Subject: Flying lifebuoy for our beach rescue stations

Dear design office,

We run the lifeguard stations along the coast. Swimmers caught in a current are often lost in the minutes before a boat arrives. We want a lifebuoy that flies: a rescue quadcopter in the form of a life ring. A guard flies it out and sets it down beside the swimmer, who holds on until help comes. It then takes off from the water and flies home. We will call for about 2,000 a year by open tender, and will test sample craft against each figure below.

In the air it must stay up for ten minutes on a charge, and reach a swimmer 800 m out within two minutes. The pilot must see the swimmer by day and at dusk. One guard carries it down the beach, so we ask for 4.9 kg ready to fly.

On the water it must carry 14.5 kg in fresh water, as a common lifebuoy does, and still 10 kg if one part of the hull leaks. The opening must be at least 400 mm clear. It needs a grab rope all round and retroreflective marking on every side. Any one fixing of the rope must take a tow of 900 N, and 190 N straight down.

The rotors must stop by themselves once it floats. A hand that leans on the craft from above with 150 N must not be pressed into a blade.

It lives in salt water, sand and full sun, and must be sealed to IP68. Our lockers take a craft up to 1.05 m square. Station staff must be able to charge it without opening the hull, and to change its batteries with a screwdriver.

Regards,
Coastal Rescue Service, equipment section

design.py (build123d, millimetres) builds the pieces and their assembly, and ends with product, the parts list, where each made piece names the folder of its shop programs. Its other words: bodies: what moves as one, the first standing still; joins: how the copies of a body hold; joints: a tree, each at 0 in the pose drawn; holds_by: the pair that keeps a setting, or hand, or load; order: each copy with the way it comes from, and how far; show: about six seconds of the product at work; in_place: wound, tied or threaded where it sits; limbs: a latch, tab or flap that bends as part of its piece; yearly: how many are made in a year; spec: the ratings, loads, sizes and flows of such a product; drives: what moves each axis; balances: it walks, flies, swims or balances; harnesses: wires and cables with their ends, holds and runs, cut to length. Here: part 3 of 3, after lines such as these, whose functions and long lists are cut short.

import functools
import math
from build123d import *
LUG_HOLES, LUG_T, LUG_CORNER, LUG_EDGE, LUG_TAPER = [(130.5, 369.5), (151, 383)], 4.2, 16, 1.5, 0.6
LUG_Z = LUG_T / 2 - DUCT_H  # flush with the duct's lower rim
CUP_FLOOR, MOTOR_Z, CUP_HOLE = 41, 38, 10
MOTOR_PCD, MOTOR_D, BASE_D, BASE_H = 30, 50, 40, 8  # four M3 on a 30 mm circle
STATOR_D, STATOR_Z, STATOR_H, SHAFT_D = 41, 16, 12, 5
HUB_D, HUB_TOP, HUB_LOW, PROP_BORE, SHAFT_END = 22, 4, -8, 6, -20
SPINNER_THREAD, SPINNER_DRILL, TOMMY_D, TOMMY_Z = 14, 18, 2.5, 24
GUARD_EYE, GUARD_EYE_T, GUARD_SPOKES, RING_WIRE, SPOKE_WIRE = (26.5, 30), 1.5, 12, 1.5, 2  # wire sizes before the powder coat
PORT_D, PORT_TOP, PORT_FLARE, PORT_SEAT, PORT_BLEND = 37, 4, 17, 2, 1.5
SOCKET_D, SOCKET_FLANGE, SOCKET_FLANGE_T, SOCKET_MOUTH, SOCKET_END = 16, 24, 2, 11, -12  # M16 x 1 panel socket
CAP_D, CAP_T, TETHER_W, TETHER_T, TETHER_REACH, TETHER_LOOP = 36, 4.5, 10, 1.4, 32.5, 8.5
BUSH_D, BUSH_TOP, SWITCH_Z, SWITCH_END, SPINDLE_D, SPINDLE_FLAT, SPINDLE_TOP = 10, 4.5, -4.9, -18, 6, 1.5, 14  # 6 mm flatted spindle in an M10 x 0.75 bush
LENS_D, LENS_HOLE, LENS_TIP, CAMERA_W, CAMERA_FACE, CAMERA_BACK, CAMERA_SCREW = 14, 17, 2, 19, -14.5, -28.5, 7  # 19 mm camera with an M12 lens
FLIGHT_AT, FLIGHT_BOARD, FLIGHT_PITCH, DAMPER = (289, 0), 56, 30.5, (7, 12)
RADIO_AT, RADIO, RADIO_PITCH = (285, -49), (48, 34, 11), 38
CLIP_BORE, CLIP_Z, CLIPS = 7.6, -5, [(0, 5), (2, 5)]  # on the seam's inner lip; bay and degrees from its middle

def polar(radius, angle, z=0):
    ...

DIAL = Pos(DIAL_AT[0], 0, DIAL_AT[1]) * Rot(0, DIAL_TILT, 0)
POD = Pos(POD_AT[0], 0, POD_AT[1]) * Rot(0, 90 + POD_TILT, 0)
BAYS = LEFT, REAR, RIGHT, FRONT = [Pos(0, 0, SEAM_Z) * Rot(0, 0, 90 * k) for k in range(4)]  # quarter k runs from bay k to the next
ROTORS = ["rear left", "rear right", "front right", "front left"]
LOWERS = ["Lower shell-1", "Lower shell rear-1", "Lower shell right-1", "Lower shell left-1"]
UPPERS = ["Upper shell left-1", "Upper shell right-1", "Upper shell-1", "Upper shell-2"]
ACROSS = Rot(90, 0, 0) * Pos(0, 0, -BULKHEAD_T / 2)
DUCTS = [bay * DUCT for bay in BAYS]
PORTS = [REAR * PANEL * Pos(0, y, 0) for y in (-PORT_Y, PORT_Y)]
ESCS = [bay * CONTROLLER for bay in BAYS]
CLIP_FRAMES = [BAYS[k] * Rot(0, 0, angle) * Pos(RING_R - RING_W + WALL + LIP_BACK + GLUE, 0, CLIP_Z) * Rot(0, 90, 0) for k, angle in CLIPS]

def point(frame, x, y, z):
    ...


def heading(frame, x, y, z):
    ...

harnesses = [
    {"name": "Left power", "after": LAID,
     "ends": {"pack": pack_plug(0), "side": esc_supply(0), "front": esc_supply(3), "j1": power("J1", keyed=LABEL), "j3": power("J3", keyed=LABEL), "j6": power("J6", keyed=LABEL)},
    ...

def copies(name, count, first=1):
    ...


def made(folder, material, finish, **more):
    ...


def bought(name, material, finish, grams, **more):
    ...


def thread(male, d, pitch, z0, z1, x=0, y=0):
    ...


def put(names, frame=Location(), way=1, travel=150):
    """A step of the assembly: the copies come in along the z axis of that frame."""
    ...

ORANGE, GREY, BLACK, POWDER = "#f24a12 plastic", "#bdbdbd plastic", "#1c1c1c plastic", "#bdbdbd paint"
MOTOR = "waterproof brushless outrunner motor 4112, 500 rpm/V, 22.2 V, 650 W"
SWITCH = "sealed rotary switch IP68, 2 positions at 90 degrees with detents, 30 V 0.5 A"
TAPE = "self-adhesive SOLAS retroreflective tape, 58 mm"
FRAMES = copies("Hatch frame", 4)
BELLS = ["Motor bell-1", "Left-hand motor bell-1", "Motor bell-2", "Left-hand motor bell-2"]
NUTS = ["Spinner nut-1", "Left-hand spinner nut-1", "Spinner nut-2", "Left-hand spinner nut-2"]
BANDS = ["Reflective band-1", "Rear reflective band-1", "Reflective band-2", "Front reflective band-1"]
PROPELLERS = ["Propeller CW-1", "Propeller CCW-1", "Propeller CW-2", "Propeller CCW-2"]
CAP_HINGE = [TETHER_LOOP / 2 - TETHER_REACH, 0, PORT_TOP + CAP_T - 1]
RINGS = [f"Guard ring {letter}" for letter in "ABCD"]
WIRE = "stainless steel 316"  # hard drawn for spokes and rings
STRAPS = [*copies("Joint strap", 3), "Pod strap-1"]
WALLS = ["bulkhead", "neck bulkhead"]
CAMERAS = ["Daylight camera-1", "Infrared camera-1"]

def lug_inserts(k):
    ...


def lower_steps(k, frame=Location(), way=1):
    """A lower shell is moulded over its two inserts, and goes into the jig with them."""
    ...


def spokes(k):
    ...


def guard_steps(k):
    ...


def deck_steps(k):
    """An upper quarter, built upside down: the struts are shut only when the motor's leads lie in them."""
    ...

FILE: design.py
def spin(turns):
    return {name: 360 * turns * (1 if k % 2 else -1) for k, name in enumerate(ROTORS)}


product = {
    "name": "Flying lifebuoy rescue quadcopter",
    "yearly": 2000,
    "pieces": {
        "Lower shell": made("lower_shell", "ASA", ORANGE),
        "Lower shell rear": made("lower_shell_rear", "ASA", ORANGE),
        "Lower shell right": made("lower_shell_right", "ASA", ORANGE),
        "Lower shell left": made("lower_shell_left", "ASA", ORANGE),
        "Lug insert": made("lug_insert", "stainless steel 316", "stainless steel"),
        "Upper shell": made("upper_shell", "ASA", ORANGE),
        "Upper shell left": made("upper_shell_left", "ASA", ORANGE),
        "Upper shell right": made("upper_shell_right", "ASA", ORANGE),
        "Joint strap": made("joint_strap", "ASA", ORANGE),
        "Pod strap": made("pod_strap", "ASA", ORANGE),
        **{f"{half} {wall}": made(f"{half} {wall}".lower().replace(" ", "_"), "foam", "white foam") for half in ("Lower", "Upper") for wall in WALLS},  # closed-cell PVC
        "Hatch frame": made("hatch_frame", "ASA", ORANGE),
        "Hatch lid": made("hatch_lid", "ASA", ORANGE),
        "Switch lid": made("switch_lid", "ASA", ORANGE),
        "Motor carrier": made("motor_carrier", "PBT-GF30", ORANGE),
        "Carrier cover": made("carrier_cover", "PBT-GF30", ORANGE),
        "Lead grommet": made("lead_grommet", "rubber EPDM", "black rubber"),
        "Propeller CW": made("propeller_cw", "PA6-GF30", BLACK),
        "Propeller CCW": made("propeller_ccw", "PA6-GF30", BLACK),
        "Spinner nut": made("spinner_nut", "aluminium 6061-T6", "anodised aluminium", threads=[thread(False, 6, 1, 0, SPINNER_THREAD)]),
        "Left-hand spinner nut": made("spinner_nut_left", "aluminium 6061-T6", "anodised aluminium", threads=[thread(False, 6, 1, 0, SPINNER_THREAD) | {"left": True}]),
        "Guard rim": made("guard_rim", WIRE, POWDER),
        "Guard spoke": made("guard_spoke", WIRE, POWDER),
        **{name: made(name.lower().replace(" ", "_"), WIRE, POWDER) for name in RINGS},
        "Guard eye": made("guard_eye", WIRE, POWDER),
        "Port cap": made("port_cap", "rubber EPDM", "black rubber"),
        "Knob seat": made("knob_seat", "ASA", GREY),
        "Knob": made("knob", "ASA", GREY),
        "Camera window": made("camera_window", "PC", "#0b0b0e plastic"),
        "Battery tray": made("battery_tray", "aluminium 5052-H32", "aluminium"),
        "Battery pad": made("battery_pad", "foam", "black foam"),
        "Heat plate": made("heat_plate", "aluminium 1050-H14", "aluminium"),
        "Avionics tray": made("avionics_tray", "aluminium 5052-H32", "aluminium"),
        "Camera bracket": made("camera_bracket", "aluminium 5052-H32", "aluminium"),
        "Water pin": made("water_pin", "stainless steel 316", "stainless steel"),
        "Power board": made("power_board", "FR4", "green"),
        "Flight board": made("flight_board", "FR4", "blue"),
        "Motor stator": bought(MOTOR, "aluminium", "blackened steel", 90, threads=[thread(False, 3, 0.5, MOTOR_Z, MOTOR_Z - BASE_H + 1, *tuple(polar(MOTOR_PCD / 2, 45 + 90 * k))[:2]) for k in range(4)]),
        "Motor bearing": bought(MOTOR, "stainless steel", "stainless steel", 2),
        "Motor bell": bought(MOTOR, "aluminium", "black paint", 56, threads=[thread(True, 6, 1, HUB_LOW + 2, SHAFT_END)]),
        "Left-hand motor bell": bought(MOTOR, "aluminium", "black paint", 56, threads=[thread(True, 6, 1, HUB_LOW + 2, SHAFT_END) | {"left": True}]),
        "Medium cable clip": bought("self-adhesive latching cable clip, to 8 mm", "PA6", "white plastic", 0.3),
        "Thermal pad": bought("double-sided heat-conducting acrylic pad 54 x 25 x 1, 2 W/mK", "rubber", "grey rubber", 2),
        "Hatch O-ring": bought("silicone O-ring 92 x 2, 40 Shore A", "silicone", "black rubber", 1),
        "Speed controller": bought("potted brushless speed controller (ESC), 6S, 45 A, with two 470 uF 50 V low-ESR capacitors", "epoxy", "black plastic", 27),
        "Battery": bought("lithium polymer pack 6S 22.2 V 4000 mAh 25C, with XT60 socket, 40 A time-lag fuse, balancing protection board (BMS) and thermistor", "lithium polymer", "#2a4f9e plastic", 550),
        "Battery strap": bought("hook-and-loop strap 16 x 350", "fabric", "black fabric", 4, flexible=True),
        "Charging socket": bought("IP68 panel socket M16 x 1, 2 gold pins, 30 V 5 A", "PA6-GF30", "black plastic", 7, threads=[thread(True, 16, 1, PORT_TOP - 1, SOCKET_END)]),
        "Socket nut": bought("panel nut M16 x 1", "PA6-GF30", "black plastic", 0.5, threads=[thread(False, 16, 1, 0, 3)]),
        "Socket O-ring": {"bought": "ORING 17x1.5"},
        "Rotary switch": bought(SWITCH, "PBT-GF30", "black plastic", 9, threads=[thread(True, 10, 0.75, 0, BUSH_TOP)]),
        "Switch spindle": bought(SWITCH, "stainless steel", "stainless steel", 5),
        "Switch nut": bought("panel nut M10 x 0.75", "stainless steel", "stainless steel", 1, threads=[thread(False, 10, 0.75, 0, 2)]),
        "Switch gasket": bought("EPDM sealing washer 10 x 15 x 2", "rubber EPDM", "black rubber", 0.3),
        "Daylight camera": bought("720p camera module 19 mm, M12 lens, 5 V 0.6 W", "ABS", "dark grey plastic", 9, threads=[thread(False, 2, 0.4, CAMERA_BACK, CAMERA_BACK + 5.5, s, s) for s in (-CAMERA_SCREW, CAMERA_SCREW)]),
        "Infrared camera": bought("near-infrared camera module 19 mm, M12 lens, 5 V 0.6 W", "ABS", "dark grey plastic", 9, threads=[thread(False, 2, 0.4, CAMERA_BACK, CAMERA_BACK + 5.5, s, s) for s in (-CAMERA_SCREW, CAMERA_SCREW)]),
        "Lens glass": bought("coated cover glass 20 x 1", "glass", "clear", 0.8),
        "Radio unit": bought("2.4 GHz control and video link, two camera inputs, 5 V 4 W", "aluminium", "dark grey paint", 30, threads=[thread(False, 3, 0.5, 0, 6, s * RADIO_PITCH / 2) for s in (-1, 1)]),
        "Satellite receiver": bought("GNSS receiver with compass and patch aerial, 5 V 0.2 W", "ceramic", "#c9b58c plastic", 12),
        "Aerial": bought("2.4 GHz sleeve dipole with U.FL lead", "ABS", "black plastic", 3),
        "Damper": bought("rubber bobbin mount 7 x 12, M3 female both ends", "rubber", "black rubber", 1.2, threads=[thread(False, 3, 0.5, 0, 5), thread(False, 3, 0.5, DAMPER[1], DAMPER[1] - 5)]),
        "Vent membrane": bought("self-adhesive IP68 membrane vent 29 mm, 20 mm open, on a 1 mm adhesive rim, 10 l/min at 70 mbar", "fabric", "white", 0.4),
        "Chamber vent": bought("self-adhesive IP68 membrane vent 14 mm", "fabric", "white", 0.2),
        "Reflective band": bought(TAPE, "PET", "#e4e4e4 plastic", 8, flexible=True),
        "Rear reflective band": bought(TAPE + ", punched for the knob", "PET", "#e4e4e4 plastic", 8, flexible=True),
        "Front reflective band": bought(TAPE + ", cut short for the pod", "PET", "#e4e4e4 plastic", 6, flexible=True),
        "Grab rope": bought("laid polyester and polypropylene sinking rope 8 mm, 4.3 m, spliced", "rope", "#b4b4b4 fabric", 138, flexible=True),  # 3.93 m of loop, and five tucks each way
        "Motor screw": {"bought": "ISO4762 M3x8", "finish": "stainless steel"},  # all machine screws are set with thread-locking compound
        "Guard screw": {"bought": "TAPPING 2.2x6.5", "finish": "stainless steel"},
        "Carrier screw": {"bought": "TAPPING 2.2x9.5", "finish": "stainless steel"},
        "Deck screw": {"bought": "TAPPING 2.9x9.5", "finish": "stainless steel"},
        "Lid screw": {"bought": "TAPPING 2.9x9.5", "finish": "stainless steel"},
        "Tray screw": {"bought": "ISO7045 M3x5", "finish": "stainless steel"},
        "Camera screw": {"bought": "ISO7045 M2x5", "finish": "stainless steel"},
    },
    "bodies": {
        "hull": LOWERS + UPPERS,
        **{f"{name} rotor": [BELLS[k], PROPELLERS[k], NUTS[k]] for k, name in enumerate(ROTORS)},
        "knob": ["Knob-1", "Switch spindle-1"],
    },
    "joins": [
        *[[LOWERS[k], insert, "overmould"] for k in range(4) for insert in lug_inserts(k)],
        # Methacrylate adhesive in the hull's laps and butt joints, at the struts' abraded and primed feet
        *[[LOWERS[k], UPPERS[k], "glue"] for k in range(4)],
        *[[STRAPS[k], LOWERS[k - back], "glue"] for k in range(4) for back in (0, 1)],
        *[[FRAMES[k], UPPERS[k - back], "glue"] for k in range(4) for back in (0, 1)],
        *[[FRAMES[k], STRAPS[k], "glue"] for k in range(4)],
        *[[f"Medium cable clip-{n}", LOWERS[k], "glue"] for n, (k, _) in enumerate(CLIPS, 1)],
        *[[f"{half} {wall}-{k + 1}", shells[k], "glue"] for half, shells in (("Lower", LOWERS), ("Upper", UPPERS)) for wall in WALLS for k in range(4)],  # polyurethane sealant, with a fillet on both sides
        *[[f"Lower {wall}-{k}", f"Upper {wall}-{k}", "glue"] for wall in WALLS for k in range(1, 5)],
        *[[f"Chamber vent-{k}", f"Upper bulkhead-{k}", "glue"] for k in range(1, 5)],
        *[[f"{name}-{k + 1}", UPPERS[k], "glue"] for k in range(4) for name in ("Motor carrier", "Vent membrane")],
        *[[f"Carrier cover-{k}", f"Motor carrier-{k}", "glue"] for k in range(1, 5)],
        *[[f"Lead grommet-{k}", f"Motor carrier-{k}", "press"] for k in range(1, 5)],  # and in the cover and the hull's wall, where it seals
        *[[f"Heat plate-{k + 1}", shells[k], "glue"] for k in range(4) for shells in (LOWERS, UPPERS)],  # heat-conducting silicone adhesive
        *[[f"Thermal pad-{k}", f"{name}-{k}", "glue"] for k in range(1, 5) for name in ("Heat plate", "Speed controller")],  # peels off: the controller comes out by hand, through the hatch
        *[[spoke, f"{name}-{k + 1}", "weld"] for k in range(4) for spoke in spokes(k) for name in ("Guard rim", *RINGS, "Guard eye")],  # resistance welds at the crossings
        *[[BANDS[k], LOWERS[k], "glue"] for k in range(4)],  # each sticks to all four shells and the lid, and is renewed after service
        *[["Grab rope-1", shell, "linked"] for shell in LOWERS],
        *[["Camera window-1", shell, "glue"] for shell in LOWERS[2:]],  # bedded in sealant all round its rim
        *[[f"Lens glass-{k}", "Camera window-1", "glue"] for k in (1, 2)],
        *[[f"Battery pad-{k}", f"Battery tray-{k}", "glue"] for k in (1, 2)],
        *[[f"Battery strap-{k + 1}", f"{name}-{k // 2 + 1}", "tie"] for k in range(4) for name in ("Battery", "Battery tray")],  # closed by 60 mm of hook and loop
        *[[f"Port cap-{k + 1}", UPPERS[k], "glue"] for k in (0, 1)],  # at the tether's peg
        *[[f"Aerial-{k}", LOWERS[k + 1], "glue"] for k in (1, 2)],
        *[[f"Water pin-{n}", LOWERS[1 if n > 2 else 3], "glue"] for n in range(1, 5)],
        ["Satellite receiver-1", UPPERS[2], "glue"],  # acrylic foam tape
        ["Knob seat-1", "Switch lid-1", "glue"],
        ["Knob-1", "Switch spindle-1", "glue"],
    ],
    "joints": [
        *[{"name": name, "type": "hinge", "on": "hull", "moves": f"{name} rotor", "at": point(duct, 0, 0, STATOR_Z), "axis": [0, 0, 1]} for name, duct in zip(ROTORS, DUCTS)],
        {"name": "power", "type": "hinge", "on": "hull", "moves": "knob", "at": point(REAR * DIAL, 0, 0, 0), "axis": heading(REAR * DIAL, 0, 0, -1), "range": [0, 90],
         "holds_by": ["Switch spindle-1", "Rotary switch-1"]},
    ],
    "limbs": [{"name": f"{side} cap", "of": f"Port cap-{k}", "box": [[CAP_HINGE[0], -CAP_D, 2], [CAP_D, CAP_D, 2 * CAP_T + PORT_TOP]],
               "at": point(port, *CAP_HINGE), "axis": heading(port, 0, -1, 0), "range": [0, 120]} for k, side, port in zip((1, 2), ("left", "right"), PORTS)],  # the whole tether bends
    "drives": [{"joint": name, "by": [f"Motor stator-{k + 1}", BELLS[k]], "rated": 0.3, "peak": 0.55, "speed": 8700 * 6} for k, name in enumerate(ROTORS)],
    "balances": True,  # it flies
    "harnesses": harnesses,
    "order": [
        # The lower half of the ring, bonded in a jig that holds the four ducts' bores
        *lower_steps(2), put("Pod strap-1", FRONT * ACROSS, -1), *lower_steps(3, FRONT * ACROSS, -1),
        put("Joint strap-1"), put("Joint strap-3"), *lower_steps(0, way=-1), put("Joint strap-2"), *lower_steps(1, way=-1),
        put(copies("Heat plate", 4)), *[put(copies(f"Lower {wall}", 4)) for wall in WALLS], put(copies("Water pin", 4), way=-1),
        *[{"put": [f"Medium cable clip-{n}"], "path": [heading(frame, 0, 0, 8), [0, 0, 100]]} for n, frame in enumerate(CLIP_FRAMES, 1)],
        # The front bay
        {"group": "avionics", "steps": [put("Avionics tray-1"), put(copies("Damper", 4)), put("Radio unit-1"), put(copies("Tray screw", 6), way=-1)]},
        {"group": "cameras", "steps": [put("Camera bracket-1"), put(CAMERAS, FRONT * POD), put(copies("Camera screw", 4), FRONT * POD, -1)]},
        put("@avionics"), {"put": ["@cameras"], "path": [heading(FRONT * POD, 0, 0, -13), [0, 0, 150]]},
        put(copies("Aerial", 2)),
        # Trays, boards and speed controllers
        put(copies("Battery tray", 2)), put("Power board-1"), put(copies("Deck screw", 16)),
        put("Flight board-1"), put(copies("Tray screw", 4, 7)), put(copies("Battery pad", 2)),
        *[{"put": [f"{name}-{k}"], "path": [heading(esc, 0, 0, 5), [0, 0, 100]]} for k, esc in enumerate(ESCS, 1) for name in ("Thermal pad", "Speed controller")],
        # The upper quarters are bonded on one by one, each located by the tongue of its own duct; their leads are plugged in afterwards, through the hatches
        put(FRAMES),
        *[step for k, name in enumerate(ROTORS) for step in ({"group": f"{name} deck", "steps": deck_steps(k)}, put(f"@{name} deck"))],
        # The packs go in through the hatches
        put(copies("Battery", 2)), {"put": copies("Battery strap", 4), "in_place": "threaded"},  # threaded with the trays, and only closed here
        {"group": "switch lid", "steps": [
            put("Switch lid-1"), put("Knob seat-1", REAR * DIAL), put("Switch gasket-1", REAR * DIAL, -1), put(["Rotary switch-1", "Switch spindle-1"], REAR * DIAL, -1), put("Switch nut-1", REAR * DIAL)]},
        put(copies("Hatch O-ring", 4)), put(copies("Hatch lid", 3)), put("@switch lid"), put(copies("Lid screw", 16)),
        # Outside
        put("Camera window-1", FRONT * POD), put(copies("Lens glass", 2), FRONT * POD),
        {"put": BANDS, "in_place": "wound"},
        put("Knob-1", REAR * DIAL), put(copies("Port cap", 2), PORTS[0]),
        put(PROPELLERS, way=-1), put(NUTS, way=-1),
        *[step for k, name in enumerate(ROTORS) for step in ({"group": f"{name} guard", "steps": guard_steps(k)}, put(f"@{name} guard"))],
        put(copies("Guard screw", 4 * GUARD_SPOKES)),
        {"put": ["Grab rope-1"], "in_place": "threaded"},
    ],
    "show": [{"move": {"power": 90}, "seconds": 1}, {"move": spin(1), "seconds": 1.5}, {"move": spin(7), "seconds": 3.5, "steady": True}],
    # Whole, it carries 15 kg in fresh water, and 12 kg with one bay flooded; with all four flooded, 5.3 litres of chambers and 3.5 of solids still keep it afloat
    "spec": {"size": [920, 920, None], "grams": 4900, "volts": 22.2, "watts": 980, "ip": 68, "run_hours": 0.17,
             "loads": [{"on": LOWERS[0], "newtons": 900, "way": [0, 1, 0], "at": point(LEFT, *LUG_HOLES[1], LUG_Z)},  # towed by the rope
                       {"on": LOWERS[0], "newtons": 190, "way": [0, 0, -1], "at": point(LEFT, *LUG_HOLES[1], LUG_Z)}]},
}
